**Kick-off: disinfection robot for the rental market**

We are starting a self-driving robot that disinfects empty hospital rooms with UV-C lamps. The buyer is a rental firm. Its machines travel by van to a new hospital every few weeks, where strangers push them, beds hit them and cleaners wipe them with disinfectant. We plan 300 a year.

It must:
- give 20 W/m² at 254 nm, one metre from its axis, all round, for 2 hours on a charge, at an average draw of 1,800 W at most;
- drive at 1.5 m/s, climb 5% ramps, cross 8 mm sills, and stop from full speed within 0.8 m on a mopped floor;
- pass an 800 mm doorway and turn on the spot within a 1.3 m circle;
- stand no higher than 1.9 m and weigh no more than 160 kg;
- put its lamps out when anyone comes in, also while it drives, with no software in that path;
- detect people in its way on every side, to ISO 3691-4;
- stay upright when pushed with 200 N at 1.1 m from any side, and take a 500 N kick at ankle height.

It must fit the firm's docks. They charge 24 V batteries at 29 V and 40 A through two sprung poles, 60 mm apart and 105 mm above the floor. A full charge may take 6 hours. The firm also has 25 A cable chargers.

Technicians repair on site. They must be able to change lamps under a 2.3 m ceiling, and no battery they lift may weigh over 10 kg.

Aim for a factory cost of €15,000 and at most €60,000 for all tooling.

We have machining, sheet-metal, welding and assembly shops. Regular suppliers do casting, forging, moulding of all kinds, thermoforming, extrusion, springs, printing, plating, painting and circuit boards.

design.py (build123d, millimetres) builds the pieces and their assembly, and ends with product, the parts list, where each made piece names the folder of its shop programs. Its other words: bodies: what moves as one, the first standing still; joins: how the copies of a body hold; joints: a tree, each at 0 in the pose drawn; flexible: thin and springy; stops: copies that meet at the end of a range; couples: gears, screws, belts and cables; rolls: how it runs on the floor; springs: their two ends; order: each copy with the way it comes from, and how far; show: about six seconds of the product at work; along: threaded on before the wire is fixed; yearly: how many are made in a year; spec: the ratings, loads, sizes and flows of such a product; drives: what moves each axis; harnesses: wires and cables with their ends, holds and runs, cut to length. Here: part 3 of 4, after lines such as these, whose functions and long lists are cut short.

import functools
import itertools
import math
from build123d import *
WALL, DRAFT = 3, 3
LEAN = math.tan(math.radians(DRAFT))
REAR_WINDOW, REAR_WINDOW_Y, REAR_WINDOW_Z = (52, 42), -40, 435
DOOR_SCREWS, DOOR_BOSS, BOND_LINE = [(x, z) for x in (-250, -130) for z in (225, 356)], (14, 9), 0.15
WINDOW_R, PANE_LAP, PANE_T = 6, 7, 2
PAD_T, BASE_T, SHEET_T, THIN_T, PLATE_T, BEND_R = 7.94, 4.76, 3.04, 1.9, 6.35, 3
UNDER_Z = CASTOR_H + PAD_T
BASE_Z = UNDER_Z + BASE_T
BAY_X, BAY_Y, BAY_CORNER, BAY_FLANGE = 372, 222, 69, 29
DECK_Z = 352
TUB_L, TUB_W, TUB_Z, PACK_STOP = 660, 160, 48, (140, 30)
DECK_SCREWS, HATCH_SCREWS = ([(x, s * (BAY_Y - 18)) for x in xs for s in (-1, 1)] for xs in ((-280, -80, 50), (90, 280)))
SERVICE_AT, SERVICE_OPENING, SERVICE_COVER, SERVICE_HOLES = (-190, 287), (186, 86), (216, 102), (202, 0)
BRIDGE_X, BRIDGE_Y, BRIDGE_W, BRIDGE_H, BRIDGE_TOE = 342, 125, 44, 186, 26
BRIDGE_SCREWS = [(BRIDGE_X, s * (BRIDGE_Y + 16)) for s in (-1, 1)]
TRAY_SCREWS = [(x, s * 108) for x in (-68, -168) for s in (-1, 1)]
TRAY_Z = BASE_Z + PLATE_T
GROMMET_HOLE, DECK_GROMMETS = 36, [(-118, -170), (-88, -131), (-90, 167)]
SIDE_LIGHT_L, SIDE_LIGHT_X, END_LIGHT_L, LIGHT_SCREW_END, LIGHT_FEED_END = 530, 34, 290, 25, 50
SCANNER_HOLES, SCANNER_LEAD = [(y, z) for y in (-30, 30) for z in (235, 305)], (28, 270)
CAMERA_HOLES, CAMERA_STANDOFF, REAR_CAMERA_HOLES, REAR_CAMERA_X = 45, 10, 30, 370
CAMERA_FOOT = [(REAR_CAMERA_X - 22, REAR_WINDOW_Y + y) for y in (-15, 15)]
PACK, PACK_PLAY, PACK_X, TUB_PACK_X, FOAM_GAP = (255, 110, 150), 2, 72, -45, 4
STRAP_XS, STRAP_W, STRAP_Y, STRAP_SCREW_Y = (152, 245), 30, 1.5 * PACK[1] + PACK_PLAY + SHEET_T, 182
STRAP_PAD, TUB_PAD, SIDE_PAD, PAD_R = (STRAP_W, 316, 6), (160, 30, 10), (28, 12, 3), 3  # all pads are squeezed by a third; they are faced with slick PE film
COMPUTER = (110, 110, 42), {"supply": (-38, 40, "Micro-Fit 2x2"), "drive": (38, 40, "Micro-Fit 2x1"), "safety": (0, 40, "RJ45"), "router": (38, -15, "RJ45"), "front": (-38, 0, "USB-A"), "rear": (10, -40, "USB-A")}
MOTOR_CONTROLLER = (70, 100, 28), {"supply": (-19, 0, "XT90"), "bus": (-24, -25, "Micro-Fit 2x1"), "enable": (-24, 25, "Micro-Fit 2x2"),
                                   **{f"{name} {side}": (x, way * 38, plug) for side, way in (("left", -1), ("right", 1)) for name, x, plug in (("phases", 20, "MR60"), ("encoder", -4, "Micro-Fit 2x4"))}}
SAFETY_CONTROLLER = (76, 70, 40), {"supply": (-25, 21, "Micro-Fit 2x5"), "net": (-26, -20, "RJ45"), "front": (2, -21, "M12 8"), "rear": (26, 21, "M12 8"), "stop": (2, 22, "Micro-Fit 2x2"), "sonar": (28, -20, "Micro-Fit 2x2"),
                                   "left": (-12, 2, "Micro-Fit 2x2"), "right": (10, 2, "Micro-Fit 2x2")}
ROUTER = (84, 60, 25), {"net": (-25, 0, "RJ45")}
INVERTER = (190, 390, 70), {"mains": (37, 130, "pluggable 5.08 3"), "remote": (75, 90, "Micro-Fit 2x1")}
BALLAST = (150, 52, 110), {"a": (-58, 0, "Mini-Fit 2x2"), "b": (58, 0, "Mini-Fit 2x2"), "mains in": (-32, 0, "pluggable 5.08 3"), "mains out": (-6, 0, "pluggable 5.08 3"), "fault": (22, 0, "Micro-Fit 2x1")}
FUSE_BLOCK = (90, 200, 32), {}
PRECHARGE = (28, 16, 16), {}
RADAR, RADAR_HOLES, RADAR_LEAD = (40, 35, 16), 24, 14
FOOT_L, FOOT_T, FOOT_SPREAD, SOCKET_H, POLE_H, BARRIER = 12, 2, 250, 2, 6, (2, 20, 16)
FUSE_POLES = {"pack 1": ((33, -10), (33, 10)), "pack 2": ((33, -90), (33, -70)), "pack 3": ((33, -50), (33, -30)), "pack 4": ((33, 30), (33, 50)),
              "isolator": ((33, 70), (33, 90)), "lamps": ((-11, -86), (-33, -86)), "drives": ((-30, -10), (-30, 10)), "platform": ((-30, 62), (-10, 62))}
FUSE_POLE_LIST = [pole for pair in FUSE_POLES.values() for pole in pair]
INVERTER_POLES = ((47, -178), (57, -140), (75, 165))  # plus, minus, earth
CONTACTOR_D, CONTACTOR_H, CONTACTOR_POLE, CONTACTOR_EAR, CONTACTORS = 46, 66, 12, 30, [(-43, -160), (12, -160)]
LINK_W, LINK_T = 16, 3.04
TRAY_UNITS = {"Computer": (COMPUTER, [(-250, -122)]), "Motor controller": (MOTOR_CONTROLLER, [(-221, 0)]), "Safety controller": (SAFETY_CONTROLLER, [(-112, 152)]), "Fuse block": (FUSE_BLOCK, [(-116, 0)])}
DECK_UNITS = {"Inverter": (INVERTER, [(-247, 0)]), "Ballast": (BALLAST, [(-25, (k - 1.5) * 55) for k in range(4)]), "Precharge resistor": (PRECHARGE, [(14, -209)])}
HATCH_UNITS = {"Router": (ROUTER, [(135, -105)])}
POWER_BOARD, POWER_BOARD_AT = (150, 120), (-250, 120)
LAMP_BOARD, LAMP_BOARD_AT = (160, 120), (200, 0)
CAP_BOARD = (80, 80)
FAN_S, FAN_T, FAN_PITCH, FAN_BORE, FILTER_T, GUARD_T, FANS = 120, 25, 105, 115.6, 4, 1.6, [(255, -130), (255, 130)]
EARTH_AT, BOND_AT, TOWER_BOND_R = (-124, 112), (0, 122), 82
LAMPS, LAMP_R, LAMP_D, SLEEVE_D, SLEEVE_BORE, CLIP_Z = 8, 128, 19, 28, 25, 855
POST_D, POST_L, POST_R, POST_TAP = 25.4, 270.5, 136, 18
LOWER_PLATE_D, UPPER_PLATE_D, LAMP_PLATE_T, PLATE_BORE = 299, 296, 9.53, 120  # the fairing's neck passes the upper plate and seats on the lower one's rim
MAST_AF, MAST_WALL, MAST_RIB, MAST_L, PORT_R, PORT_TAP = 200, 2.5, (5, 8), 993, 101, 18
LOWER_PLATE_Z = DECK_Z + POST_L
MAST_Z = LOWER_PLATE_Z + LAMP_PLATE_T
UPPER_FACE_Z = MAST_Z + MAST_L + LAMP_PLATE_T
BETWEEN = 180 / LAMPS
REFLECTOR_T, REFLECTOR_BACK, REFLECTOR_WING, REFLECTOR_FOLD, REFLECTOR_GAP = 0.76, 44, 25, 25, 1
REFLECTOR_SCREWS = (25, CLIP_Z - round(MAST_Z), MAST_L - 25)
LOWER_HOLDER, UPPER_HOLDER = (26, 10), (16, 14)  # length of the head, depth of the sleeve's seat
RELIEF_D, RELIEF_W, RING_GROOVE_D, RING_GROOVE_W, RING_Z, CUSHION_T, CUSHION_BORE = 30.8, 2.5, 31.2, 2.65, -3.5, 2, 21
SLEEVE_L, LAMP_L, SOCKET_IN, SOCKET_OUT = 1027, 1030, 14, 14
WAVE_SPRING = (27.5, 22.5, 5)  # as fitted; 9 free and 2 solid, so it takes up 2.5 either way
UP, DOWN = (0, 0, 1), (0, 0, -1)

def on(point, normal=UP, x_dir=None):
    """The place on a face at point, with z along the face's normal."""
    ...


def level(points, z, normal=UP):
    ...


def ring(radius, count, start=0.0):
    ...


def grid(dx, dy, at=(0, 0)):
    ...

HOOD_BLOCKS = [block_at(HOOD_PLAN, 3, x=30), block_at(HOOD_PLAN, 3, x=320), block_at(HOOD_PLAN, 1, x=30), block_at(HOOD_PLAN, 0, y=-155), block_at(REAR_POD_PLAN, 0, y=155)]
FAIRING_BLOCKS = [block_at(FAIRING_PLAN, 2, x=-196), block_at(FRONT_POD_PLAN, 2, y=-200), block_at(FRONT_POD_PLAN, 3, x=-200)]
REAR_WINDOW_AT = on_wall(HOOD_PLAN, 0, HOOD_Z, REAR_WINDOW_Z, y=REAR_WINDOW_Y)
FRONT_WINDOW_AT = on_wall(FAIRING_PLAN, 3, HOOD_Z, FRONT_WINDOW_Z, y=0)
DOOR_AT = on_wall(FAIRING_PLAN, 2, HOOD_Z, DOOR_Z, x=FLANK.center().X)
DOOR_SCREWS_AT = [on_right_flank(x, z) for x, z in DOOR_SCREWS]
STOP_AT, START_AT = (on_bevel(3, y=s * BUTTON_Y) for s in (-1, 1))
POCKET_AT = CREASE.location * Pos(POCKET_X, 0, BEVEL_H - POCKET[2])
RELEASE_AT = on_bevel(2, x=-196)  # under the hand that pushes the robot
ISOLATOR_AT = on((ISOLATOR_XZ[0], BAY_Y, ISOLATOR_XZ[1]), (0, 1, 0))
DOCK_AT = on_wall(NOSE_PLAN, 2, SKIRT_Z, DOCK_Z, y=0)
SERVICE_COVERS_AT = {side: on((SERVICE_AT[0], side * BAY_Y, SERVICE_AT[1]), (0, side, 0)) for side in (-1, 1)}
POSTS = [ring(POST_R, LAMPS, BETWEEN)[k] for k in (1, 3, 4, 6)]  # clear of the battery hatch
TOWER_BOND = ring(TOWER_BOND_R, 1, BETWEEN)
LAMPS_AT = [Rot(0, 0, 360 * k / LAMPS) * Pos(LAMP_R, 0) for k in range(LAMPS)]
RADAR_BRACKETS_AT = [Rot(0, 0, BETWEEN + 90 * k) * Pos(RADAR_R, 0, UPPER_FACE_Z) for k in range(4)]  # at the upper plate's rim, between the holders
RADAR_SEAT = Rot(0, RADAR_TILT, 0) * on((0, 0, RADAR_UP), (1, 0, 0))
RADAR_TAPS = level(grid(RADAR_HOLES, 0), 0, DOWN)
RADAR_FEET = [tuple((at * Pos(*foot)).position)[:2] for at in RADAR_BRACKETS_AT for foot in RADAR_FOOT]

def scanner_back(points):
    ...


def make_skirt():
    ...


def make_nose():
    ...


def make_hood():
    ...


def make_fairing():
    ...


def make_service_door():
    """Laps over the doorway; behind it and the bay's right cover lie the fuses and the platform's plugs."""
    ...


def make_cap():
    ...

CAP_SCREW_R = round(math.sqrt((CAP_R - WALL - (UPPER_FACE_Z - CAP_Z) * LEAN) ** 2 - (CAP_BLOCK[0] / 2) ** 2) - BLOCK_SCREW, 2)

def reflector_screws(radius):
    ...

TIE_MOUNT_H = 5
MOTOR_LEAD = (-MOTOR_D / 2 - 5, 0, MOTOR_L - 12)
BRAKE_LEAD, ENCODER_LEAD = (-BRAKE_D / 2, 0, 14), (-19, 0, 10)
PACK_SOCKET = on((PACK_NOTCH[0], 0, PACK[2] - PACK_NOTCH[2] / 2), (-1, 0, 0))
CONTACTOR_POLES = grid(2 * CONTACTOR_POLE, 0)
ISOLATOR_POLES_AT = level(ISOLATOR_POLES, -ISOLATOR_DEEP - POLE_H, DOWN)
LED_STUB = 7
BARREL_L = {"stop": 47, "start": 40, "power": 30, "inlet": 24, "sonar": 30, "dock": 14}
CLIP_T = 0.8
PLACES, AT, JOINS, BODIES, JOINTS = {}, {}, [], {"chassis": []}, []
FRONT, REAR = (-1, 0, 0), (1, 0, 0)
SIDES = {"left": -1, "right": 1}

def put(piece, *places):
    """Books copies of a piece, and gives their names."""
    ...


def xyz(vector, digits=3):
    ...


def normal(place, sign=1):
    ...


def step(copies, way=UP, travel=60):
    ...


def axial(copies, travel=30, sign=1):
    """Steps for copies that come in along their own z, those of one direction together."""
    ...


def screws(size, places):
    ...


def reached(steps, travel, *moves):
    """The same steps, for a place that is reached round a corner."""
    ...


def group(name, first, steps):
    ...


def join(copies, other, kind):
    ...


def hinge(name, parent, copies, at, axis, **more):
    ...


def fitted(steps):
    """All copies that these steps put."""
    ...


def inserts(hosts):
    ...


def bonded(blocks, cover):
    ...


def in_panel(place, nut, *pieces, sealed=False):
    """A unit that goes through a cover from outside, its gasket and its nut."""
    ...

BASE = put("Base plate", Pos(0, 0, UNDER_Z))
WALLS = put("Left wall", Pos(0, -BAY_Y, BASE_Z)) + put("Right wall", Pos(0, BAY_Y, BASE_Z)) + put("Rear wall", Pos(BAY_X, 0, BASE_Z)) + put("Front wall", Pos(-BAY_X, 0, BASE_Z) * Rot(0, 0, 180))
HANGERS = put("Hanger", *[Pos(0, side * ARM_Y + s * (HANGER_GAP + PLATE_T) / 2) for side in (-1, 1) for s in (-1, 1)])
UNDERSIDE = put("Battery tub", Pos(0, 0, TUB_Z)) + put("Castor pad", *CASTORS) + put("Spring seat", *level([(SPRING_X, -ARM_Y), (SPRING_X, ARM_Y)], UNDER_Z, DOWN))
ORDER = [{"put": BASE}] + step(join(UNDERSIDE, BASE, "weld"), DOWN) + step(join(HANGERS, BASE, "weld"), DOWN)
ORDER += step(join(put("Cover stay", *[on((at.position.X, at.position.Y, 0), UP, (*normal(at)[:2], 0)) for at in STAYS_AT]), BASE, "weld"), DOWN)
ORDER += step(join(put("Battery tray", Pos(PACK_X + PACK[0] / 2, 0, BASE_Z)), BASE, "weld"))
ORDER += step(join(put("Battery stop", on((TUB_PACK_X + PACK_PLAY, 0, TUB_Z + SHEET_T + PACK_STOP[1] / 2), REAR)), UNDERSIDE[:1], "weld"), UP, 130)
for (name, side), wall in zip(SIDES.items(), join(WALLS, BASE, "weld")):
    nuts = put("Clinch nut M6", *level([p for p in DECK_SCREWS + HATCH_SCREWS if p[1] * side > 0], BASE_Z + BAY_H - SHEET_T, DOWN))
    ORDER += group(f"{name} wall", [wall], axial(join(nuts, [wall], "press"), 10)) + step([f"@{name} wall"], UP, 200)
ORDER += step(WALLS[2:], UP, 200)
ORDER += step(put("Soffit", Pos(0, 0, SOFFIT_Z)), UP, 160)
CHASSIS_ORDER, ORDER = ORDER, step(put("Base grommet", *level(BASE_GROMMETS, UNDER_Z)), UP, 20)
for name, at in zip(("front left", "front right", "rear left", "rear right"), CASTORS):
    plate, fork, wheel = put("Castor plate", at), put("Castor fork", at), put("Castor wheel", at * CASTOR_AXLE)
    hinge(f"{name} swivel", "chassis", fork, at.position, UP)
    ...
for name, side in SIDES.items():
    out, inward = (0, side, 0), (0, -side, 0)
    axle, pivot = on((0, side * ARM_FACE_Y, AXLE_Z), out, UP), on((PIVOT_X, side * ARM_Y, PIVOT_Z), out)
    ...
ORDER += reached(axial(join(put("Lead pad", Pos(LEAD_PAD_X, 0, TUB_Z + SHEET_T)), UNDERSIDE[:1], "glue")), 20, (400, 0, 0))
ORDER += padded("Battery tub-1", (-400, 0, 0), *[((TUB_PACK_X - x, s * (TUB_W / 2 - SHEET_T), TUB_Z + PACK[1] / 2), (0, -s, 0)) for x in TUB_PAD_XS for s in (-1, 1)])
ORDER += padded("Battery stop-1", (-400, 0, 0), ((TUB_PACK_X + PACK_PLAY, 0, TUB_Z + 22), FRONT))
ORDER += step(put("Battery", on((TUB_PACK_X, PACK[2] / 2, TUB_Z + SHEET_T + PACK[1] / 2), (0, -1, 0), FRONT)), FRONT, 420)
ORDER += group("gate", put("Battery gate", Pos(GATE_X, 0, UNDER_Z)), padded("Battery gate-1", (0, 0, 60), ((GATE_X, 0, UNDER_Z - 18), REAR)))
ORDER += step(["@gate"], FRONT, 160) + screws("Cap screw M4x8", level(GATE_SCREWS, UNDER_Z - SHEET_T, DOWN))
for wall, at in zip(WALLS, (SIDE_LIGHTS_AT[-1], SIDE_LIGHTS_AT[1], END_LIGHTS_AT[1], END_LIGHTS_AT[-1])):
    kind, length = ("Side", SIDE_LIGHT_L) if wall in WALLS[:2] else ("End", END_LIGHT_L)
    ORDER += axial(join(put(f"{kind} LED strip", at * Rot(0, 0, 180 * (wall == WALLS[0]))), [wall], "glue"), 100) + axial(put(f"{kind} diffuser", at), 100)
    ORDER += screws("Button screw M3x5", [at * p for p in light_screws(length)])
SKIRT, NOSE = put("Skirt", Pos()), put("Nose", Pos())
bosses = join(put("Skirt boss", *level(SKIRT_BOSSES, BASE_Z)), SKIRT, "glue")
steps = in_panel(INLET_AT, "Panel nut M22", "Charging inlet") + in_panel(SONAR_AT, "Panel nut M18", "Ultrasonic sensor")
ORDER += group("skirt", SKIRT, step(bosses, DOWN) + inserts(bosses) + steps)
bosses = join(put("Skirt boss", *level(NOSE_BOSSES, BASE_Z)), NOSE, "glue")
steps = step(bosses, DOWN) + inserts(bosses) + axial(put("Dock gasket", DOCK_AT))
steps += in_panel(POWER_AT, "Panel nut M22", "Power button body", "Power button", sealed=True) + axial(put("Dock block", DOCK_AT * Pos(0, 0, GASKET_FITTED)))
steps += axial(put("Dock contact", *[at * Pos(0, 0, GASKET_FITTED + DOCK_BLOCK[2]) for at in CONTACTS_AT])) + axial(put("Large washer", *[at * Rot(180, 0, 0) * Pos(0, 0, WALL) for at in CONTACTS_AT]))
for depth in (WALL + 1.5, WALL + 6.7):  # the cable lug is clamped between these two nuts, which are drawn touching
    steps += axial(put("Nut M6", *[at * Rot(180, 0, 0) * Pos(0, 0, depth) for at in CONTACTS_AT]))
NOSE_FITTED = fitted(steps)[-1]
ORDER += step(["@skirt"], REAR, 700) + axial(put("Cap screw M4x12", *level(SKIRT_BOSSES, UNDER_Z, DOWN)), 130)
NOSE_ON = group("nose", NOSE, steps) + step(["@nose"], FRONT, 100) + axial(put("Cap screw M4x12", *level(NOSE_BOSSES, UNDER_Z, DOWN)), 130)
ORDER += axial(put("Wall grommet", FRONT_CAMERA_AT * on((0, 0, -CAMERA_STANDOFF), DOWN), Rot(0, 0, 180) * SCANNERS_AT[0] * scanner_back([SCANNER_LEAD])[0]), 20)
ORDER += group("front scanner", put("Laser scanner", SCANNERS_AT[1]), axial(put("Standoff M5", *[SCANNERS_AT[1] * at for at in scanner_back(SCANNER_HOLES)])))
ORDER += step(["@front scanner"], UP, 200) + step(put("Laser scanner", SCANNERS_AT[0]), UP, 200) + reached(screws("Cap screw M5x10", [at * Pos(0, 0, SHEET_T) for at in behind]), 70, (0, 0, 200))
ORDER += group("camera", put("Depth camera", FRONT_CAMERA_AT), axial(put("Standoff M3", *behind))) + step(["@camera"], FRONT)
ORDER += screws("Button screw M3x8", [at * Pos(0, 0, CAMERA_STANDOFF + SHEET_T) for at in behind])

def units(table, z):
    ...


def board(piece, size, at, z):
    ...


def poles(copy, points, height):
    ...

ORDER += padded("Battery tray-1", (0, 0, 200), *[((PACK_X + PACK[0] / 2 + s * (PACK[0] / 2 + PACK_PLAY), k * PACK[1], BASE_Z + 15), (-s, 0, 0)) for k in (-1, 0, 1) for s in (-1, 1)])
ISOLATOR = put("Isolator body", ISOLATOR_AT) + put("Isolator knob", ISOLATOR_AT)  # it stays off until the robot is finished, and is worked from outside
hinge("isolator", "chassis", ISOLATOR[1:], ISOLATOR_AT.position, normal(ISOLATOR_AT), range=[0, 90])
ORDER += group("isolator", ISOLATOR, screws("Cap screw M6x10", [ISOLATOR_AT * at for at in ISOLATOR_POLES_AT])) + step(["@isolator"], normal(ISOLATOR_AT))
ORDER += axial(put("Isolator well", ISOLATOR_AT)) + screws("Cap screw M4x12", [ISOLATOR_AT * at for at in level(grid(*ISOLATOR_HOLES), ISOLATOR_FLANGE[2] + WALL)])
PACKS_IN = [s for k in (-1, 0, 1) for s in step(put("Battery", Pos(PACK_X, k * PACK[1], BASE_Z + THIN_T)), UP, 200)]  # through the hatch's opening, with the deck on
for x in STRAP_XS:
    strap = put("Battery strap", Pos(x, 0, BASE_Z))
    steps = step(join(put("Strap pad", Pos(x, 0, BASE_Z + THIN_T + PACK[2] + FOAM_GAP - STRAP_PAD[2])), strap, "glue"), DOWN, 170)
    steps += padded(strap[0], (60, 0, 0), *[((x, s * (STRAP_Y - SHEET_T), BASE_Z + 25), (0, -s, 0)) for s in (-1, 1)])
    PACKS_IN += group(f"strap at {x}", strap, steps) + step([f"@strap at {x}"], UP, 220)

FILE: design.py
PACKS_IN += screws("Cap screw M4x8", level([(x, s * STRAP_SCREW_Y) for x in STRAP_XS for s in (-1, 1)], BASE_Z + SHEET_T))
TRAY = put("Electronics tray", Pos(0, 0, BASE_Z))
TRAY_STEPS = step(join(put("Tub pad", Pos(TUB_PACK_X - PACK[0] / 2, 0, BASE_Z - TUB_PAD[2])), TRAY, "glue"), DOWN) + units(TRAY_UNITS, TRAY_Z) + board("Power board", POWER_BOARD, POWER_BOARD_AT, TRAY_Z)
TRAY_STEPS += screws("Cap screw M6x10", poles("Fuse block-1", FUSE_POLE_LIST, FUSE_BLOCK[0][2]))
TRAY_ON = step(["@tray"], UP, 200) + screws("Cap screw M4x12", level(TRAY_SCREWS, TRAY_Z))
BAY_FITTED = fitted(TRAY_ON)[-1]

# The lamp module
DECK, HATCH = (put(piece, Pos(0, 0, DECK_Z - PLATE_T)) for piece in ("Deck", "Hatch"))
REAR_CAMERA_AT = on((REAR_CAMERA_X, REAR_WINDOW_Y, REAR_WINDOW_Z), REAR)
DECK_STEPS = step(put("Deck grommet", *level(DECK_GROMMETS, DECK_Z - PLATE_T)), UP, 20) + units(DECK_UNITS, DECK_Z)
DECK_STEPS += step(put("Contactor", *level(CONTACTORS, DECK_Z))) + screws("Cap screw M4x8", level([(x, y + s * CONTACTOR_EAR) for x, y in CONTACTORS for s in (-1, 1)], DECK_Z + FOOT_T))
FIRST_POLES, SECOND_POLES = (poles(f"Contactor-{k}", CONTACTOR_POLES, CONTACTOR_H) for k in (1, 2))
DECK_STEPS += step(put("Contactor link", Pos((FIRST_POLES[1].position + SECOND_POLES[0].position) / 2))) + screws("Cap screw M6x12", [at * Pos(0, 0, LINK_T) for at in (FIRST_POLES[1], SECOND_POLES[0])])
DECK_STEPS += screws("Cap screw M6x10", [FIRST_POLES[0], SECOND_POLES[1], *poles("Inverter-1", INVERTER_POLES, INVERTER[0][2])]) + screws("Cap screw M4x8", level([EARTH_AT, BOND_AT], DECK_Z))
EARTH_SCREW, BOND_SCREW = DECK_STEPS[-1]["put"]
DECK_STEPS += step(put("Tower post", *level(POSTS, DECK_Z))) + screws("Cap screw M8x20", level(POSTS, DECK_Z - PLATE_T, DOWN))
HATCH_STEPS = board("Lamp board", LAMP_BOARD, LAMP_BOARD_AT, DECK_Z) + units(HATCH_UNITS, DECK_Z)
for name, at in zip(SIDES, level(FANS, DECK_Z + FILTER_T)):
    rotor = put("Fan rotor", at)
    hinge(f"{name} fan", "chassis", rotor, at.position, UP)
    HATCH_STEPS += step(put("Fan filter", at * Pos(0, 0, -FILTER_T))) + step(put("Fan frame", at) + rotor) + step(put("Fan guard", at * Pos(0, 0, FAN_T)))
    HATCH_STEPS += screws("Cap screw M4x35", [at * p for p in level(grid(FAN_PITCH, FAN_PITCH), FAN_T + GUARD_T)])
HATCH_STEPS += step(put("Camera bracket", Pos(REAR_CAMERA_X, REAR_WINDOW_Y, DECK_Z))) + screws("Cap screw M4x8", level(CAMERA_FOOT, DECK_Z + THIN_T))
HATCH_STEPS += axial(put("Rear camera", REAR_CAMERA_AT)) + screws("Button screw M3x8", [REAR_CAMERA_AT * at for at in level(grid(REAR_CAMERA_HOLES, 0), -THIN_T, DOWN)])
HATCH_STEPS += step(put("Hood bridge", Pos(BRIDGE_X, 0, DECK_Z)), UP, 120) + screws("Cap screw M4x8", level(BRIDGE_SCREWS, DECK_Z + SHEET_T))


def seals(places, seat):
    return axial(put("Sleeve cushion", *[at * Pos(0, 0, -seat) for at in places]), 70) + axial(put("Sleeve O-ring", *[at * Pos(0, 0, RING_Z) for at in places]), 70)


def radial(copies):
    return [s for copy in copies for s in step([copy], xyz(Plane(AT[copy]).x_dir, 6))]


# The mast's foot and the lower holders' threads are bedded in silicone sealant
MAST, PORTS = put("Mast", Pos(0, 0, MAST_Z)), ring(PORT_R, 4, -BETWEEN)
CLIPS = put("Sleeve clip", *[at * Pos(0, 0, MAST_Z + REFLECTOR_SCREWS[1]) for at in LAMPS_AT])

LOWER_HOLDERS = [at * Pos(0, 0, LOWER_PLATE_Z) for at in LAMPS_AT]
TOWER_STEPS = step(put("Lower lamp plate", Pos(0, 0, LOWER_PLATE_Z)), DOWN) + screws("Cap screw M6x25", level(PORTS, LOWER_PLATE_Z, DOWN))
TOWER_STEPS += screws("Cap screw M4x8", level(TOWER_BOND, LOWER_PLATE_Z, DOWN))
TOWER_BOND_SCREW = fitted(TOWER_STEPS)[-1]
TOWER_STEPS += radial(put("Reflector", *[at * Pos(MAST_AF / 2 - LAMP_R, 0, MAST_Z) for at in LAMPS_AT])) + radial(CLIPS)
TOWER_STEPS += screws("Button screw M3x6", [Pos(0, 0, MAST_Z) * at * Pos(0, 0, CLIP_T * (k % 3 == 1)) for k, at in enumerate(reflector_screws(MAST_AF / 2 + REFLECTOR_T))])
TOWER_STEPS += step(put("Lower holder", *LOWER_HOLDERS), DOWN) + seals(LOWER_HOLDERS, LOWER_HOLDER[1]) + step(put("Lamp socket", *[at * Pos(0, 0, -LOWER_HOLDER[0]) for at in LOWER_HOLDERS]), DOWN)
DECK_ON = step(["@deck"], UP, 100) + screws("Cap screw M6x16", level(DECK_SCREWS, DECK_Z)) + PACKS_IN + step(["@hatch"], UP, 100) + screws("Cap screw M6x16", level(HATCH_SCREWS, DECK_Z))
DECK_FITTED = fitted(DECK_ON)[-1]
for at in SERVICE_COVERS_AT.values():
    DECK_ON += axial(put("Service cover", at)) + screws("Button screw M3x5", [at * p for p in level(grid(*SERVICE_HOLES), THIN_T)])
UPPER_ORDER = step(["@tower"], UP, 100) + screws("Button screw M8x25", level(POSTS, MAST_Z))

# Fuses and the platform's plugs are reached through the service door; the hood draws off to the rear and bares the hatch.
# The fairing passes only over the bare mast: it goes on before the upper plate and the glass, and for an overhaul these come off first.
HOOD, FAIRING, CAP = put("Hood", Pos()), put("Fairing", Pos()), put("Cap", Pos())
steps = bonded(put("Cover block", *HOOD_BLOCKS), HOOD) + axial(join(put("Rear window", REAR_WINDOW_AT * Pos(0, 0, -WALL - PANE_T)), HOOD, "glue"), sign=-1)
UPPER_ORDER += group("hood", HOOD, steps)
FAIRING_STEPS = bonded(put("Cover block", *FAIRING_BLOCKS), FAIRING) + axial(join(put("Front window", FRONT_WINDOW_AT * Pos(0, 0, -WALL - PANE_T)), FAIRING, "glue"), sign=-1)
for at, *pieces in ((START_AT, "Start button body", "Start button"), (STOP_AT, "Emergency stop body", "Emergency stop head"), (RELEASE_AT, "Brake release body", "Brake release button"), (POCKET_AT, "Tablet contact")):
    FAIRING_STEPS += in_panel(at, "Panel nut M22", *pieces, sealed=True)
bosses = join(put("Door boss", *[at * Pos(0, 0, -WALL - BOND_LINE - DOOR_BOSS[1]) for at in DOOR_SCREWS_AT]), FAIRING, "glue")
FAIRING_STEPS += axial(bosses, sign=-1) + inserts(bosses) + step(put("Neck seal", Pos()), UP, 20)
UPPER_ORDER += step(["@fairing"], UP, 1450)
COVERS_ON = step(["@hood"], xyz(Vector(1, LEAN).normalized(), 6), 620)  # the hood slides in under the collar
COVERS_ON += screws("Button screw M4x10", [at * Pos(0, 0, -SHEET_T) * Rot(180, 0, 0) for at in HOOD_BLOCKS + FAIRING_BLOCKS])
COVERS_ON += axial(put("Service door", DOOR_AT)) + screws("Button screw M4x16", [at * Pos(0, 0, WALL) for at in DOOR_SCREWS_AT])
# Each button's return spring, and the stop's latch and turn to release, lie inside the bought unit
for name, copy, travel in (("emergency stop", "Emergency stop head-1", 5), ("start button", "Start button-1", 3), ("power button", "Power button-1", 3), ("brake release", "Brake release button-1", 3)):
    BODIES[name] = [copy]
    JOINTS.append({"name": name, "type": "slide", "on": "chassis", "moves": name, "at": xyz(AT[copy].position), "axis": normal(AT[copy], -1), "range": [0, travel]})

UPPER_ORDER += step(put("Upper lamp plate", Pos(0, 0, MAST_Z + MAST_L))) + screws("Cap screw M6x25", level(PORTS, UPPER_FACE_Z))
# A lamp is changed under any ceiling: with its upper holder off, it and its sleeve are lifted 80, swung out at the foot and drawn down.
UPPER_ORDER += step(put("UV lamp", *[at * Pos(0, 0, SOCKET_IN - LOWER_HOLDER[0]) for at in LOWER_HOLDERS]), UP, 1060)
UPPER_ORDER += step(join(put("Quartz sleeve", *[at * Pos(0, 0, CUSHION_T - LOWER_HOLDER[1]) for at in LOWER_HOLDERS]), CLIPS, "clamp"), UP, 1060)
for k, at in enumerate([at * Pos(0, 0, UPPER_FACE_Z) * Rot(180, 0, 0) for at in LAMPS_AT], 1):
    steps = axial(put("Sleeve spring", at * Pos(0, 0, -UPPER_HOLDER[1])), 70) + seals([at], UPPER_HOLDER[1] - WAVE_SPRING[2])
    UPPER_ORDER += group(f"holder {k}", put("Upper holder", at), steps) + step([f"@holder {k}"], UP, 60)
for k, at in enumerate(RADAR_BRACKETS_AT, 1):
    steps = axial(put("Radar", at * RADAR_SEAT)) + screws("Button screw M3x8", [at * RADAR_SEAT * tap * Pos(0, 0, THIN_T) for tap in RADAR_TAPS])
    UPPER_ORDER += group(f"radar {k}", put("Radar bracket", at), steps) + step([f"@radar {k}"])
UPPER_ORDER += screws("Cap screw M4x8", level(RADAR_FEET, UPPER_FACE_Z + THIN_T))
UPPER_ORDER += board("Cap board", CAP_BOARD, (0, 0), UPPER_FACE_Z) + COVERS_ON
CAP_BLOCKS = [Rot(0, 0, 90 * k - BETWEEN) * Pos(CAP_SCREW_R, 0, UPPER_FACE_Z) for k in range(4)]
LAST_STEPS = group("cap", CAP, bonded(put("Cap block", *CAP_BLOCKS), CAP)) + step(["@cap"], UP, 100)
for at in CAP_BLOCKS:
    LAST_STEPS += reached(screws("Button screw M4x16", [at * Pos(0, 0, -LAMP_PLATE_T) * Rot(180, 0, 0)]), 30, Plane(at).x_dir * 400)
LAST_STEPS += axial(join(put("Tablet", POCKET_AT), FAIRING, "rests"))

# ---- Wiring
# Rails: four 24 V 40 Ah packs, each fused at 30 A, feed the isolator (150 A); VBAT comes back from it to the fuse block's three outgoing fuses.
#   Lamps: 100 A fuse, two contactors in series, inverter (71 A, and 81 A with the packs down to 21 V), 230 V (6.8 A), four twin ballasts, eight lamps (2.1 A each).
#     Contactor A closes once the room has been empty for 8 s, and 47 ohm across B charges the idle inverter for 5 s more. Then B closes and the inverter is switched on.
#   Drives: 35 A slow fuse and AWG8 straight to the motor controller (25 A rated, 61 A for a second), which gives braking energy back the same way.
#   Platform: 50 A fuse and AWG8 to the power board. Behind its main switch, at the packs' 21 to 29 V: V_PC (3 A) and V_MODULE (3 A).
#   Three 60 W converters give a steady 24 V: one to V_AUX (lights, 0.7 A) and V_SAFE (safety controller, scanners, relay and contactor coils, 1.1 A),
#     one on the lamp board from V_MODULE to V_LAMP (fans, radars, sounder, 1 A), and one to BRAKE (1 A), from V_BRAKE (3 A) ahead of the main switch.
#   Chargers: 29 V from the dock (40 A) or the inlet (25 A, 35 A fuse), each through an ideal diode of its own: a flat or switched-off robot charges, and no pole is fed from the packs.
#     The charger's plug bridges the inlet's interlock pair, which passes 0.3 mA at most.
# Each motor and encoder has its own lead to the motor controller, whose logic stays on V_AUX through a stop. Each encoder's second head goes to the safety controller, which picks the scanners' fields by speed.
# Emergency stop, scanners, ultrasonic sensor, brake release and the inlet's interlock go to the safety controller. After the braking ramp its two outputs take the torque off and drop the two relays that feed the brakes.
# The brake release feeds the brakes' converter past those relays only while it is held, and through a third contact of the emergency stop. It works with the robot off, on the reserve of charge that it shuts down with.
# The safety controller feeds the contactors' coils only while the tablet on the door sends its keep-alive and the radars' loop B is closed.
# Loop A, the exit delay, the timer and a latch hold contactor A in. Only the start button sets the latch; switching on, or a person who comes in, clears it.
# The radars tell a person from the passing room by each echo's bearing and speed, so they guard while it drives. Their faces stand as far out as the sleeves, and see from above level down to the robot's own covers.
# The lamp board also switches the inverter, the sounder, the fans and the start button's light, and reads the start button and the ballasts.
# The 230 V leaves the inverter through its 30 mA residual-current breaker, in sheathed cable with one core in each clamp; the plugs have screw flanges and cord grips
# The inverter's earth stud has a lead of its own to the deck, which earths each ballast a second time by its feet, and another lead earths the tower.
HARNESSES, MOUNTS = [], {"chassis": [], "tray": [], "deck": [], "hatch": [], "tower": [], "fairing": []}
ALONG_Y, LEFT = (0, 1, 0), (0, -1, 0)
IN_X, IN_Y = BAY_X - SHEET_T, BAY_Y - SHEET_T
# Free lengths from hold to hold, in the order of each harness's runs
FREE = {
    "Pack 1": [440, 140], "Pack 2": [100, 165], "Pack 3": [95, 165], "Pack 4": [115, 165], "Isolator": [210, 130], "Platform feed": [140], "Drive feed": [140], "Drive enable": [95],
    "Motor left": [250], "Brake left": [380], "Encoder left": [320], "Speed left": [410], "Motor right": [250], "Brake right": [305], "Encoder right": [320], "Speed right": [200],
    "Computer supply": [200, 130], "Drive bus": [105], "Safety network": [365], "Safety lines": [130], "Depth camera": [195], "Front scanner": [185, 145, 355], "Rear scanner": [165, 155, 165],
    "Dock": [290], "Dock tail": [100], "Button tail": [37], "Front loom": [90, 250, 165, 120, 95, 160], "Right light": [120], "Power button": [180, 95, 110], "Rear loom": [150, 150, 245, 135, 135, 145, 200, 130, 230, 150, 185, 115],
    "Lamp plus": [305], "Lamp minus": [310], "Module link": [310, 65, 185], "Router network": [520], "Rear camera": [475, 305], "Emergency stop": [75, 170, 180], "Inverter plus": [320], "Precharge in": [90],
    "Precharge out": [105], "Inverter remote": [220, 260], "Mains 1": [155, 150], "Mains 2": [110], "Mains 3": [110], "Mains 4": [110], "Deck earth": [120], "Ballast faults": [130, 175, 135, 135, 175], "Contactor coils": [145, 115, 110, 80, 105],
    "Fan left": [70], "Fan right": [70], "Lamp 1": [160], "Lamp 2": [130], "Lamp 3": [160], "Lamp 4": [135], "Lamp 5": [130], "Lamp 6": [115], "Lamp 7": [130], "Lamp 8": [150], "Tower earth": [110, 270],
    "Panel loom": [105, 65, 240, 235], "Fairing loom": [200, 175, 170, 100, 220, 140, 135], "Cap": [460, 800, 245], "Radar 1": [130], "Radar 2": [130], "Radar 3": [130], "Radar 4": [130],
}


def end(copy, by, place, **more):
    at = AT[copy] * place
    return {"on": copy, "by": by, "at": xyz(at.position), "out": normal(at), "row": xyz(Plane(at).x_dir, 6), **more}


def plug(copy, unit, name, **more):
    x, y, kind = unit[1][name]
    return end(copy, kind, Pos(x, y, unit[0][2] + SOCKET_H), keyed="a label, and the lead's length", **more)


def header(piece, ref, **more):
    return {"board": f"{piece} board-1", "ref": ref, "keyed": "a label, and the lead's length", **more}


def lugs(copy, faces, out, size=6):
    """Ring terminals, one under each of these screws or nuts."""
    middle = sum((at.position for at in faces), Vector()) / len(faces)
    return {"on": copy, "by": f"ring M{size}", "at": xyz(middle), "out": list(out), "row": normal(faces[0]), "pins": {str(k): xyz(at.position) for k, at in enumerate(faces, 1)}}


def inline(kind, at, out, mates, **more):
    return {"by": kind, "at": list(at), "out": list(out), "row": list(ALONG_Y), "mates": mates, **more}


def fuse_poles(name):
    return poles("Fuse block-1", FUSE_POLES[name], FUSE_BLOCK[0][2])


def barrel(copy, name, by="lead", **more):
    return end(copy, by, on((0, 0, -BARREL_L[name]), DOWN), **more)


def light(copy, length):
    return end(copy, "lead", on((length / 2 - LIGHT_FEED_END, 0, -LED_STUB), DOWN))


def radar_loops(k):
    """The nets into and out of the two contacts of radar k: each loop runs through all four."""
    return [("V_RADAR", f"LOOP_{c}1", f"LOOP_{c}2", f"LOOP_{c}3", f"CLEAR_{c}")[n] for c in "AB" for n in (k - 1, k)]


def tie(stage, host, point, face, along, bundle=5):
    """A cable tie on a mount that is stuck to the host."""
    place = on(point, face, along)
    mount = join(put("Tie mount", place), [host], "glue")
    MOUNTS[stage] += axial(mount) if abs(face[2]) > 0.5 else reached(axial(mount), 40, (0, 0, MAST_L))
    return {"tie": mount[0], "at": xyz((place * Pos(0, 0, TIE_MOUNT_H + bundle / 2)).position), "along": list(along)}


def deck_tie(x, y, along, bundle=5):
    return tie("deck", "Deck-1", (x, y, DECK_Z), UP, along, bundle)


def roof_tie(x, y, along, bundle):
    return {**tie("deck", "Deck-1", (x, y, DECK_Z - PLATE_T), DOWN, along, bundle), "after": "@deck"}


def post_tie(k, z, side, along, bundle):
    """A cable tie round a tower post."""
    return {"tie": f"Tower post-{k}", "at": xyz(Vector(*POSTS[k - 1], z) + Vector(side) * ((POST_D + bundle) / 2)), "along": list(along)}


def wires(a, b, size, *nets, amps=0.2):
    """Each net is "name colour", on pins 1, 2, ... of both ends, or "name colour pin pin"."""
    rows = [(net.split() + [k, k])[:4] for k, net in enumerate(nets, 1)]
    return [[net, f"{a}.{first}", f"{b}.{second}", f"{size} {colour}", amps] for net, colour, first, second in rows]


def loom(name, after, ends, holds, runs, cover=None, **contents):
    free, laid = iter(FREE.get(name, ())), []
    for run in runs:
        via = [item for stop in run[:-1] for item in ((stop, next(free, 0)) if isinstance(stop, str) else (list(stop),))] + [run[-1]]
        laid.append({"via": via, "cover": cover} if cover else via)
    HARNESSES.append({"name": name, "after": after, "ends": ends, "holds": holds, "runs": laid, **contents})


def lead(name, after, a, b, way, size, *nets, amps=0.2, cover=None, d=None):
    """Wires, or a cable of diameter d, from a to b by way of points and ties."""
    holds = {f"tie {k}": stop for k, stop in enumerate(way) if isinstance(stop, dict)}
    run = ["a", *[f"tie {k}" if isinstance(stop, dict) else stop for k, stop in enumerate(way)], "b"]
    cores = [[net, str(k), str(k), colour, amps] for k, (net, colour, *_) in enumerate(map(str.split, nets), 1)]
    contents = {"cables": [{"kind": size, "d": d, "from": "a", "to": "b", **({"cores": cores} if cores else {"amps": amps})}]} if d else {"wires": wires("a", "b", size, *nets, amps=amps)}
    loom(name, after, {"a": a, "b": b}, holds, [run], cover, **contents)


computer, drives, safety = (functools.partial(plug, copy, unit) for copy, unit in (("Computer-1", COMPUTER), ("Motor controller-1", MOTOR_CONTROLLER), ("Safety controller-1", SAFETY_CONTROLLER)))
SCANNER_NETS = ("V_SAFE brown", "GND blue", "OSSD1 white", "OSSD2 grey", "TXP green", "TXN yellow", "RXP pink", "RXN violet")
SCANNER_CABLE = "4x2x0.14 screened twisted-pair Cat5e cable"  # the screen lies on both M12 shells

# The platform
# The lowest pack's lead is tied high on the tub's wall. Its loop lies on a foam pad, and lets the pack be unplugged once it is out.
PACK_WAYS = [[(75, -58, 112), (135, 0, 122), (80, 60, 136), tie("chassis", "Battery tub-1", (0, TUB_W / 2 - SHEET_T, 140), LEFT, FRONT, 12), (-32, 32, 182)]]
PACK_WAYS += [[roof_tie(20, y, FRONT, 12), (-20, y, 275)] for y in (-72, -32, 45)]
for k, way in enumerate(PACK_WAYS, 1):
    pack = end(f"Battery-{k}", "SB50", PACK_SOCKET * Pos(0, 0, SOCKET_H), keyed="any pack fits any lead", **({"after": fitted(PACKS_IN)[-1]} if k > 1 else {}))
    lead(f"Pack {k}", BAY_FITTED, pack, lugs("Fuse block-1", fuse_poles(f"pack {k}"), REAR), way, "6 mm2 silicone", "V_PACK red", "GND black", amps=22, cover="sleeve")
lead("Isolator", BAY_FITTED, lugs("Fuse block-1", fuse_poles("isolator"), REAR), lugs("Isolator body-1", [ISOLATOR_AT * at for at in ISOLATOR_POLES_AT], FRONT),
     [(-20, 80, 222), (8, 80, 280), roof_tie(14, 135, ALONG_Y, 20), (35, 184, 305)], "35 mm2 silicone", "V_PACK red", "VBAT red", amps=95)
HEAVY_PIN = {"amps": 50, "mm2": 8.4}  # Mini-Fit Sr.
DOCK_AMPS, INLET_AMPS = 40, 25
lead("Platform feed", BAY_FITTED, lugs("Fuse block-1", fuse_poles("platform"), ALONG_Y), header("Power", "J1", **HEAVY_PIN), [(-140, 105, 240), (-165, 100, 268), (-186, 88, 250)], "AWG8 silicone", "GND black", "VBAT red", amps=DOCK_AMPS)
lead("Drive feed", BAY_FITTED, lugs("Fuse block-1", fuse_poles("drives"), FRONT), drives("supply"), [(-185, 0, 228), (-212, 0, 265)], "AWG8 silicone", "GND black", "VBAT red", amps=28)
lead("Drive enable", BAY_FITTED, header("Power", "J2"), drives("enable"), [(-248, 48, 240)], "AWG22", "V_AUX red", "GND black", "DRIVE_A orange", "DRIVE_B brown")
SPEED_WAYS = {"left": [(-55, -85, 295), (-90, 20, 325), (-124, 140, 305)], "right": [(-50, 98, 280), (-85, 115, 300), (-100, 148, 275)]}
for k, (name, side) in enumerate(SIDES.items(), 1):
    motor, brake, encoder = (end(f"{piece}-{k}", "lead", on(at, FRONT)) for piece, at in (("Motor stator", MOTOR_LEAD), ("Brake body", BRAKE_LEAD), ("Encoder housing", ENCODER_LEAD)))
    lead(f"Motor {name}", BAY_FITTED, motor, drives(f"phases {name}"), [(-75, side * 112, 235), (-120, side * 70, 262), (-185, side * 42, 262)], "AWG16 silicone", "U yellow", "V green", "W blue", amps=11)
    lead(f"Brake {name}", BAY_FITTED, brake, header("Power", f"J{12 + k}"), [(-75, side * 115, 262), (-135, side * 55, 285), (-205 + 5 * side, 62, 270)], "AWG22 silicone", "BRAKE red", "GND black", amps=0.5, cover="twisted")
    lead(f"Encoder {name}", BAY_FITTED, encoder, drives(f"encoder {name}"), [(-70, side * 112, 285), (-130, side * 55, 302), (-210, side * 38, 285)], "AWG26 silicone",
         "+5V red", "GND black", "A white", "B grey", "INDEX violet", "HALL_U yellow", "HALL_V green", "HALL_W blue", amps=0.1, cover="braid")
    lead(f"Speed {name}", BAY_FITTED, end(f"Encoder housing-{k}", "lead", Rot(0, 0, side * 45) * on(ENCODER_LEAD, FRONT)), safety(name), SPEED_WAYS[name], "AWG26 silicone",
         "+5V red", "GND black", "SPEED_A white", "SPEED_B grey", amps=0.1, cover="twisted")
lead("Computer supply", BAY_FITTED, header("Power", "J5"), computer("supply"), [(-300, 105, 250), tie("tray", "Electronics tray-1", (-295, 0, TRAY_Z), UP, LEFT), (-290, -62, 245)], "AWG20", "V_PC red", "GND black", "PC_TX white", "PC_RX green", amps=1.4)
lead("Drive bus", BAY_FITTED, computer("drive"), drives("bus"), [(-232, -58, 250)], "AWG24", "CAN_H yellow", "CAN_L green", amps=0.1, cover="twisted")
lead("Safety network", BAY_FITTED, computer("safety"), safety("net"), [(-245, -50, 305), (-200, 60, 322), (-150, 118, 305)], "Cat6 patch cable", d=4)
lead("Safety lines", BAY_FITTED, header("Power", "J6"), safety("supply"), [(-178, 148, 250), (-148, 166, 255)], "AWG22", "V_SAFE red", "GND black", "DRIVE_A orange", "DRIVE_B brown", "LAMP_A violet", "LAMP_B grey", "PLUGGED white", "RELAYS_OFF yellow", "CLEAR_B green", "RELEASE blue", amps=1)
lead("Depth camera", BAY_FITTED, end("Depth camera-1", "USB-C", on((0, 0, -SOCKET_H), DOWN)), computer("front"), [(-325, -20, 285), (-295, -95, 295)], "USB cable", d=4, amps=0.5)
lead("Front scanner", BAY_FITTED, end("Laser scanner-1", "M12 8", scanner_back([SCANNER_LEAD])[0]), safety("front"),
     [(-305, -192, 272), (-322, -145, 300), *[tie("chassis", "Front wall-1", (-IN_X, y, 320), REAR, ALONG_Y) for y in (-70, 70)], (-300, 140, 325), (-165, 134, 328), (-118, 131, 305)], SCANNER_CABLE, *SCANNER_NETS, amps=0.3, d=5)
lead("Rear scanner", BAY_FITTED, end("Laser scanner-2", "M12 8", scanner_back([SCANNER_LEAD])[0], exit=list(UP)), safety("rear"),  # an angled plug keeps the cable by the wall, clear of the rear battery strap
     [(272, 202, 324), *[tie("chassis", "Right wall-1", (x, IN_Y, 325), LEFT, FRONT) for x in (170, 20)], (-45, 195, 318), (-80, 176, 298)], SCANNER_CABLE, *SCANNER_NETS, amps=0.3, d=5)
DOCK_PLUG, BUTTON_PLUG = (-425, 92, 150), (-381, -123, 146)  # the nose's two leads pay out through their grommets and part here; it comes away with their tails
BUTTON_NETS = ("BUTTON white", "GND black", "V_AUX red", "GND blue")
lead("Dock tail", NOSE_FITTED, lugs("Dock contact-1", [AT["Nut M6-3"], AT["Nut M6-4"]], xyz(Plane(DOCK_AT).y_dir, 6)), inline("XT90", DOCK_PLUG, LEFT, "Dock.a", row=list(REAR), after="@nose"),
     [(-432, 22, 150)], "AWG8 silicone", "GND black", "DOCK red", amps=DOCK_AMPS)
lead("Dock", BAY_FITTED, inline("XT90", DOCK_PLUG, ALONG_Y, "Dock tail.b", row=list(REAR), after="@nose"), header("Power", "J3", **HEAVY_PIN),
     [(-410, 146, 146), (-375, 140, 136), (-352, 118, 150), (-350, 115, 190), (-340, 105, 245)], "AWG8 silicone", "GND black", "DOCK red", amps=DOCK_AMPS)
loom("Front loom", BAY_FITTED,
     {"left": light("Side LED strip-1", SIDE_LIGHT_L), "front": light("End LED strip-2", END_LIGHT_L), "J9": header("Power", "J9"), "J10": header("Power", "J10")},
     {"t1": tie("chassis", "Left wall-1", (-250, -IN_Y, 205), ALONG_Y, FRONT, 3), "t2": tie("chassis", "Front wall-1", (-IN_X, -40, 235), REAR, ALONG_Y), "t3": tie("chassis", "Front wall-1", (-IN_X, 120, 235), REAR, ALONG_Y)},
     [["left", (-195, -198, 192), "t1", (-305, -200, 210), (-352, -140, 225), "t2", "t3", (-320, 168, 232), "J9"], ["front", (-345, -88, 200), "t2"], ["t3", (-310, 180, 245), "J10"]], "tape",
     wires=wires("J9", "front", "AWG24", "V_AUX red", "DATA1 green", "GND black") + wires("J10", "left", "AWG24", "V_AUX red", "DATA2 green", "GND black"))
lead("Right light", BAY_FITTED, header("Power", "J11"), light("Side LED strip-2", SIDE_LIGHT_L), [(-240, 188, 215), (-195, 192, 198)], "AWG24", "V_AUX red", "DATA3 green", "GND black")
lead("Button tail", NOSE_FITTED, barrel("Power button body-1", "power"), inline("Micro-Fit 2x2", BUTTON_PLUG, FRONT, "Power button.a", after="@nose"), [], "AWG24", *BUTTON_NETS, cover="sleeve")
lead("Power button", BAY_FITTED, inline("Micro-Fit 2x2", BUTTON_PLUG, REAR, "Button tail.b", after="@nose"), header("Power", "J8"),
     [(-352, -118, 156), (-348, -118, 178), (-344, -135, 212), (-348, -108, 218), *[tie("chassis", "Base plate-1", (-350, y, BASE_Z), UP, ALONG_Y, 4) for y in (-70, 20)], (-322, 55, 218)], "AWG24", *BUTTON_NETS, cover="sleeve")

loom("Rear loom", BAY_FITTED,
     {"inlet": barrel("Charging inlet-1", "inlet", "solder", pitch=4.5), "sonar": barrel("Ultrasonic sensor-1", "sonar", "M8 3"), "light": light("End LED strip-1", END_LIGHT_L),
      "J4": header("Power", "J4", fitted_in_place=True), "J12": header("Power", "J12"), "echo": safety("sonar", fitted_in_place=True), "J16": header("Power", "J16", fitted_in_place=True)},
     {"t0": tie("chassis", "Base plate-1", (367, -60, UNDER_Z), DOWN, ALONG_Y, 6), "t1": tie("chassis", "Rear wall-1", (IN_X, 60, 215), FRONT, ALONG_Y, 7),
      **{f"t{k}": tie("chassis", "Right wall-1", (x, IN_Y, z), LEFT, FRONT, 8) for k, (x, z) in enumerate(((230, 250), (100, 232), (-30, 228), (-170, 228)), 2)}},
     [["inlet", (388, -163, 146), (382, -92, 153), "t0", (358, -22, 144), (350, -5, 165), (352, 8, 200), "t1", (345, 150, 218), (295, 200, 228), "t2", "t3", "t4", "t5", (-255, 185, 262), (-303, 155, 245), "J4"],
      ["sonar", (362, 4, 146), (351, 5, 165), (354, 20, 200), "t1"], ["light", (345, 110, 190), (335, 172, 198), (280, 205, 215), "t2"],
      ["t4", (-60, 180, 262), (-78, 140, 258), "echo"], ["t5", (-250, 196, 240), (-300, 176, 228), "J16"], ["t5", (-215, 190, 240), "J12"]], "tape",
     wires=wires("J4", "inlet", "AWG12 silicone", "INLET red 2 1", "GND black 1 2", amps=INLET_AMPS) + wires("J16", "inlet", "AWG24", "INTERLOCK white 1 3", "GND blue 2 4")
     + wires("J12", "light", "AWG24", "V_AUX red", "DATA4 green", "GND black") + wires("echo", "sonar", "AWG24", "V_SAFE brown", "GND blue 2 3", "ECHO black 3 4"))  # M8 poles to IEC 61076-2-104

# Through the deck
plus, minus = fuse_poles("lamps")
inverter_plus, inverter_minus, inverter_earth = poles("Inverter-1", INVERTER_POLES, INVERTER[0][2])
lead("Lamp plus", BAY_FITTED, lugs("Fuse block-1", [plus], LEFT), lugs("Contactor-1", FIRST_POLES[:1], FRONT), [(-126, -155, 235), (-118, -177, 320), (-116, -177, 375), (-100, -166, 420)], "35 mm2 silicone", "VBAT red", amps=81)
lead("Lamp minus", BAY_FITTED, lugs("Fuse block-1", [minus], LEFT), lugs("Inverter-1", [inverter_minus], REAR), [(-146, -148, 238), (-123, -164, 320), (-121, -163, 375), (-138, -146, 424)], "35 mm2 silicone", "GND black", amps=81)
lead("Module link", BAY_FITTED, header("Power", "J7"), header("Lamp", "J1"), [(-175, 180, 280), (-105, 172, 318), (-86, 170, 350), (-68, 165, 378), deck_tie(-10, 160, REAR), deck_tie(52, 160, REAR), (100, 115, 392), (118, 60, 405)],
     "AWG22", "V_MODULE red", "GND black", "LINK_DOWN white", "LINK_UP green", "LAMP_A violet", "LAMP_B grey", "CLEAR_B yellow", amps=1.3, cover="braid")
lead("Router network", BAY_FITTED, computer("router"), plug("Router-1", ROUTER, "net"), [(-195, -132, 300), (-115, -128, 312), (-88, -126, 345), (-75, -122, 400), (10, -122, 440), (55, -150, 445), (100, -118, 440)], "Cat6 patch cable", d=4)
lead("Rear camera", BAY_FITTED, computer("rear"), end("Rear camera-1", "USB-C", on((0, 0, -SOCKET_H), DOWN)),
     [(-220, -155, 300), (-120, -140, 322), (-90, -136, 348), (-65, -128, 385), (10, -126, 388), (38, -142, 382), (70, -150, 368), tie("hatch", "Hatch-1", (125, -150, DECK_Z), UP, REAR, 4), (175, -142, 388), (205, -75, 420), (290, -42, 435)], "USB cable", d=4, amps=0.3)
STOP_PLUG, PANEL_PLUG = (-165, 225, 385), (-95, 215, 410)  # the fairing's leads part here, beside the hood's right edge
STOP_NETS, START_NETS = ("TEST_A orange", "STOP_A brown", "TEST_B violet", "STOP_B grey"), ("+5V orange", "START white", "V_LAMP red", "START_LIGHT blue")
loom("Emergency stop", BAY_FITTED, {"safety": safety("stop"), "J15": header("Power", "J15"), "plug": inline("Micro-Fit 2x4", STOP_PLUG, REAR, "Fairing loom.stop plug", after="@fairing")},
     {"fork": {"at": [-106, 170, 296], "along": list(UP)}}, [["safety", "fork", (-96, 168, 350), (-105, 200, 382), "plug"], ["J15", (-200, 176, 250), (-130, 184, 268), "fork"]], "yellow sleeve",
     wires=wires("safety", "plug", "AWG22", *STOP_NETS) + wires("J15", "plug", "AWG22", "V_BRAKE red 1 7", "RELEASE blue 2 8", amps=1.3))

# The lamp module
lead("Inverter plus", DECK_FITTED, lugs("Contactor-2", SECOND_POLES[1:], LEFT), lugs("Inverter-1", [inverter_plus], LEFT), [(10, -222, 428), (-85, -240, 425), (-185, -235, 430)], "35 mm2 silicone", "V_INVERTER red", amps=81)
for name, x, host, pole, out, way, net in (("in", -9, "Contactor link-1", SECOND_POLES[0] * Pos(0, 0, LINK_T), LEFT, (2, -203, 415), "V_LINK"), ("out", 9, "Contactor-2", SECOND_POLES[1], REAR, (55, -185, 412), "V_INVERTER")):
    lead(f"Precharge {name}", DECK_FITTED, end("Precharge resistor-1", "lead", Pos(x, 0, PRECHARGE[0][2])), lugs(host, [pole], out), [way], "AWG16 silicone", f"{net} red", amps=0.6)
lead("Inverter remote", DECK_FITTED, plug("Inverter-1", INVERTER, "remote"), header("Lamp", "J10"), [(-150, 92, 462), (-112, 118, 420), (-85, 132, 372), deck_tie(-40, 136, REAR, 3), (50, 146, 385), (110, 95, 405)], "AWG24", "REMOTE_1 white", "REMOTE_2 brown", amps=0.1, cover="sleeve")
BALLASTS = [f"Ballast-{k}" for k in (4, 3, 2, 1)]
MAINS = ("3x1 H05VV-F mains cable", "L brown", "N blue", "PE green-yellow")
lead("Mains 1", DECK_FITTED, plug("Inverter-1", INVERTER, "mains"), plug(BALLASTS[0], BALLAST, "mains in"), [(-195, 112, 474), (-150, 76, 476), post_tie(2, 502, ALONG_Y, UP, 7), (-92, 72, 542)], *MAINS, amps=6.8, d=6.3)
for k, (a, b) in enumerate(zip(BALLASTS, BALLASTS[1:]), 2):
    lead(f"Mains {k}", DECK_FITTED, plug(a, BALLAST, "mains out"), plug(b, BALLAST, "mains in"), [(-44, (AT[a].position.Y + AT[b].position.Y) / 2, 510)], *MAINS, amps=1.7 * (5 - k), d=6.3)
lead("Deck earth", DECK_FITTED, lugs("Inverter-1", [inverter_earth], REAR), lugs(EARTH_SCREW, level([EARTH_AT], DECK_Z), ALONG_Y, 4), [(-128, 162, 405), (-124, 145, 364)], "2.5 mm2 600 V", "PE green-yellow", amps=0)
loom("Ballast faults", DECK_FITTED, {"J6": header("Lamp", "J6"), **{b: plug(b, BALLAST, "fault") for b in BALLASTS}},
     {"t1": tie("deck", "Ballast-3", (AT["Ballast-3"].position.X + BALLAST[0][0] / 2, 16, 440), REAR, UP)}, [["J6", (112, 0, 402), (75, 12, 400), "t1"], *[["t1", (45, 2, 487), (10, 0.8 * AT[b].position.Y, 499), b] for b in BALLASTS]], "sleeve",
     wires=[w for k in range(1, 5) for w in wires("J6", f"Ballast-{k}", "AWG24", f"FAULT{k} white {2 * k - 1} 1", f"GND black {2 * k} 2")])
ASKEW = Vector(1, -1).normalized()
loom("Contactor coils", DECK_FITTED, {"J2": header("Lamp", "J2"), "J3": header("Lamp", "J3"), **{c: end(f"Contactor-{k}", "lead", on(ASKEW * CONTACTOR_D / 2 + Vector(0, 0, 20), ASKEW)) for k, c in enumerate("AB", 1)}},
     {"t1": tie("hatch", "Hatch-1", (80, -168, DECK_Z), UP, ALONG_Y), "t2": tie("hatch", "Hatch-1", (80, -62, DECK_Z), UP, ALONG_Y)},
     [["A", (0, -196, 378), (55, -200, 372), "t1", (78, -120, 372), "t2", (100, -25, 395), "J2"], ["B", (55, -194, 368), "t1"], ["t2", (105, -38, 398), "J3"]], "tape",
     wires=[w for ref, c in (("J2", "A"), ("J3", "B")) for w in wires(ref, c, "AWG24", f"LAMP_{c} red", f"COIL_{c} blue", f"MIRROR_{c} white", "GND black")])
for k, (name, side) in enumerate(SIDES.items(), 1):
    lead(f"Fan {name}", DECK_FITTED, header("Lamp", f"J{3 + k}"), end(f"Fan frame-{k}", "lead", on((40, -side * FAN_S / 2, FAN_T - 2), (0, -side, 0))), [(280, side * 44, 394)], "AWG24", "V_LAMP red", "FANS black")
for k, (ballast, outlet) in enumerate(((3, "b"), (4, "b"), (4, "a"), (3, "a"), (2, "a"), (1, "a"), (1, "b"), (2, "b")), 1):
    lead(f"Lamp {k}", "@tower", end(f"Lamp socket-{k}", "lead", on((0, 0, -SOCKET_OUT), DOWN)), plug(f"Ballast-{ballast}", BALLAST, outlet), [], "AWG20 PTFE", "FOOT_1 white", "FOOT_2 white", "HEAD_1 blue", "HEAD_2 blue", amps=2.1)
lead("Tower earth", "@tower", lugs(BOND_SCREW, level([BOND_AT], DECK_Z), REAR, 4), lugs(TOWER_BOND_SCREW, level(TOWER_BOND, LOWER_PLATE_Z, DOWN), LEFT, 4),
     [(30, 123, 375), post_tie(1, 450, FRONT, UP, 4), (45, 100, 495), (85, 50, 520), (85, -5, 587)], "2.5 mm2 600 V", "PE green-yellow", amps=0)
loom("Panel loom", DECK_FITTED, {"plug": inline("Micro-Fit 2x3", PANEL_PLUG, REAR, "Fairing loom.panel plug", after="@fairing"), "J7": header("Lamp", "J7"), "J8": header("Lamp", "J8")},
     {"t1": deck_tie(-10, 184, REAR), "t2": deck_tie(52, 184, REAR)}, [["plug", "t1", "t2", (104, 130, 385), (110, 30, 402), "J7"], ["t2", (114, 135, 395), (120, 42, 400), "J8"]], "tape",
     wires=wires("J7", "plug", "AWG24", *START_NETS) + wires("J8", "plug", "AWG24", "TABLET red 1 5", "GND black 2 6", amps=0.9))
under_pocket = POCKET_AT * on((0, 60, -WALL), DOWN)
loom("Fairing loom", "@fairing",
     {"start": barrel("Start button body-1", "start"), "dock": barrel("Tablet contact-1", "dock"), "stop": barrel("Emergency stop body-1", "stop", "screw", pitch=3.5), "release": barrel("Brake release body-1", "power"),
      "stop plug": inline("Micro-Fit 2x4", STOP_PLUG, FRONT, "Emergency stop.plug"), "panel plug": inline("Micro-Fit 2x3", PANEL_PLUG, FRONT, "Panel loom.plug")},
     {"t1": tie("fairing", "Fairing-1", under_pocket.position, normal(under_pocket), ALONG_Y, 6), "fork": {"at": [-240, 200, 465], "along": [0, 0.6, -0.8]}},
     [["start", (-322, 45, 462), (-280, 15, 490), (-266, 25, 525), "t1", (-258, 130, 520), "fork", (-190, 228, 420), "panel plug"], ["dock", (-255, 20, 510), "t1"], ["stop", (-310, -55, 455), (-275, -20, 490), (-268, 25, 530), "t1"], ["fork", (-228, 225, 400), "stop plug"],
      ["release", (-200, 205, 500), (-232, 180, 495), "fork"]], "tape",
     wires=wires("panel plug", "start", "AWG24", *START_NETS) + wires("panel plug", "dock", "AWG24", "TABLET red 5 1", "GND black 6 2", amps=0.9) + wires("stop plug", "stop", "AWG22", *STOP_NETS)
     + [w for a, b, net in (("stop plug", "stop", "V_BRAKE red 7 5"), ("stop", "release", "RELEASE_FEED red 6 1"), ("release", "stop plug", "RELEASE blue 2 8")) for w in wires(a, b, "AWG22", net, amps=1.3)])
lead("Cap", "Cap board-1", header("Lamp", "J9"), header("Cap", "J1"),
     [(178, -22, 470), (110, -38, 550), (48, -8, 602), (52, 0, 647), *[tie("tower", "Mast-1", (MAST_AF / 2 - MAST_WALL, 17, MAST_Z + z), FRONT, UP, 3) for z in (110, MAST_L - 110)], (72, 0, 1610), (66, 0, 1655), (30, 0, 1682)],
     "AWG24 PTFE", "V_LAMP red", "GND black", "CLEAR_A white", "CLEAR_B yellow", amps=0.3, cover="twisted")
for k, at in enumerate(RADAR_BRACKETS_AT, 1):
    lead(f"Radar {k}", "Cap board-1", end(f"Radar-{k}", "lead", on((0, RADAR_LEAD, 0), DOWN)), header("Cap", f"J{k + 1}"), [xyz((at * Pos(-60, 0, 44)).position, 0)],
         "AWG26", "V_RADAR brown", "GND blue", *[f"{net} {colour}" for net, colour in zip(radar_loops(k), ("white", "grey", "yellow", "green"))], amps=0.1, cover="sleeve")

ORDER = CHASSIS_ORDER + MOUNTS["chassis"] + ORDER + group("tray", TRAY, TRAY_STEPS + MOUNTS["tray"]) + TRAY_ON + NOSE_ON
ORDER += group("deck", DECK, DECK_STEPS + MOUNTS["deck"]) + group("hatch", HATCH, HATCH_STEPS + MOUNTS["hatch"]) + DECK_ON
ORDER += group("tower", MAST, MOUNTS["tower"] + TOWER_STEPS) + group("fairing", FAIRING, FAIRING_STEPS + MOUNTS["fairing"]) + UPPER_ORDER + LAST_STEPS

CASTOR_NAME = "swivel castor 125 mm with ball races and a non-marking tread, plate 100 x 85, 200 kg"
GEARBOX_NAME = "right-angle planetary gearbox 10:1, 30 N m, hollow output 14, sealed"
MOTOR_NAME = "brushless motor 24 V 250 W, 3000 rpm, 0.8 N m, 2.4 N m peak, 60 mm flange, rear shaft"
BRAKE_NAME = "spring-applied brake 1 N m, 24 V, bore 8, 56 x 29"
ENCODER_NAME = "modular incremental encoder 5 V, 1024 lines with commutation tracks and a second, separate read head, bore 8"
FAN_NAME = "ball-bearing cooling fan 120 mm, 24 V 4 W, 135 m3/h"
STOP_NAME = "mushroom emergency stop switch 24 V 3 A for a 22 mm hole, turn to release, three NC contacts"
START_NAME = "industrial push button 22 mm, momentary, raised, lit red 24 V"
POWER_NAME = "stainless push-button switch for a 22 mm hole, momentary, lit blue, 24 V 1 A"
RELEASE_NAME = "stainless push-button switch for a 22 mm hole, momentary, 36 V 3 A"
ISOLATOR_NAME = "rotary battery isolator switch 48 V 150 A, on and off with detents, panel mount"


def tapped(d, pitch, depth, places):
    return [{"male": False, "d": d, "pitch": pitch, "from": xyz(at.position), "to": xyz((at * Pos(0, 0, -depth)).position)} for at in places]


def stud(d, pitch, z0, z1):
    return [{"male": True, "d": d, "pitch": pitch, "from": [0, 0, z0], "to": [0, 0, z1]}]


def pole_threads(points, height):
    return tapped(6, 1, 12, level(points, height + POLE_H))


def copies(piece, part):
    return [place * part for place in PLACES[piece]]


if __name__ == "__main__":
    assembly = Compound(children=[
        *copies("Skirt", make_skirt()),  # Skirt
        *copies("Nose", make_nose()),  # Nose
        *copies("Hood", make_hood()),  # Hood
        *copies("Fairing", make_fairing()),  # Fairing
        *copies("Cap", make_cap()),  # Cap
        *copies("Service door", make_service_door()),  # Service door
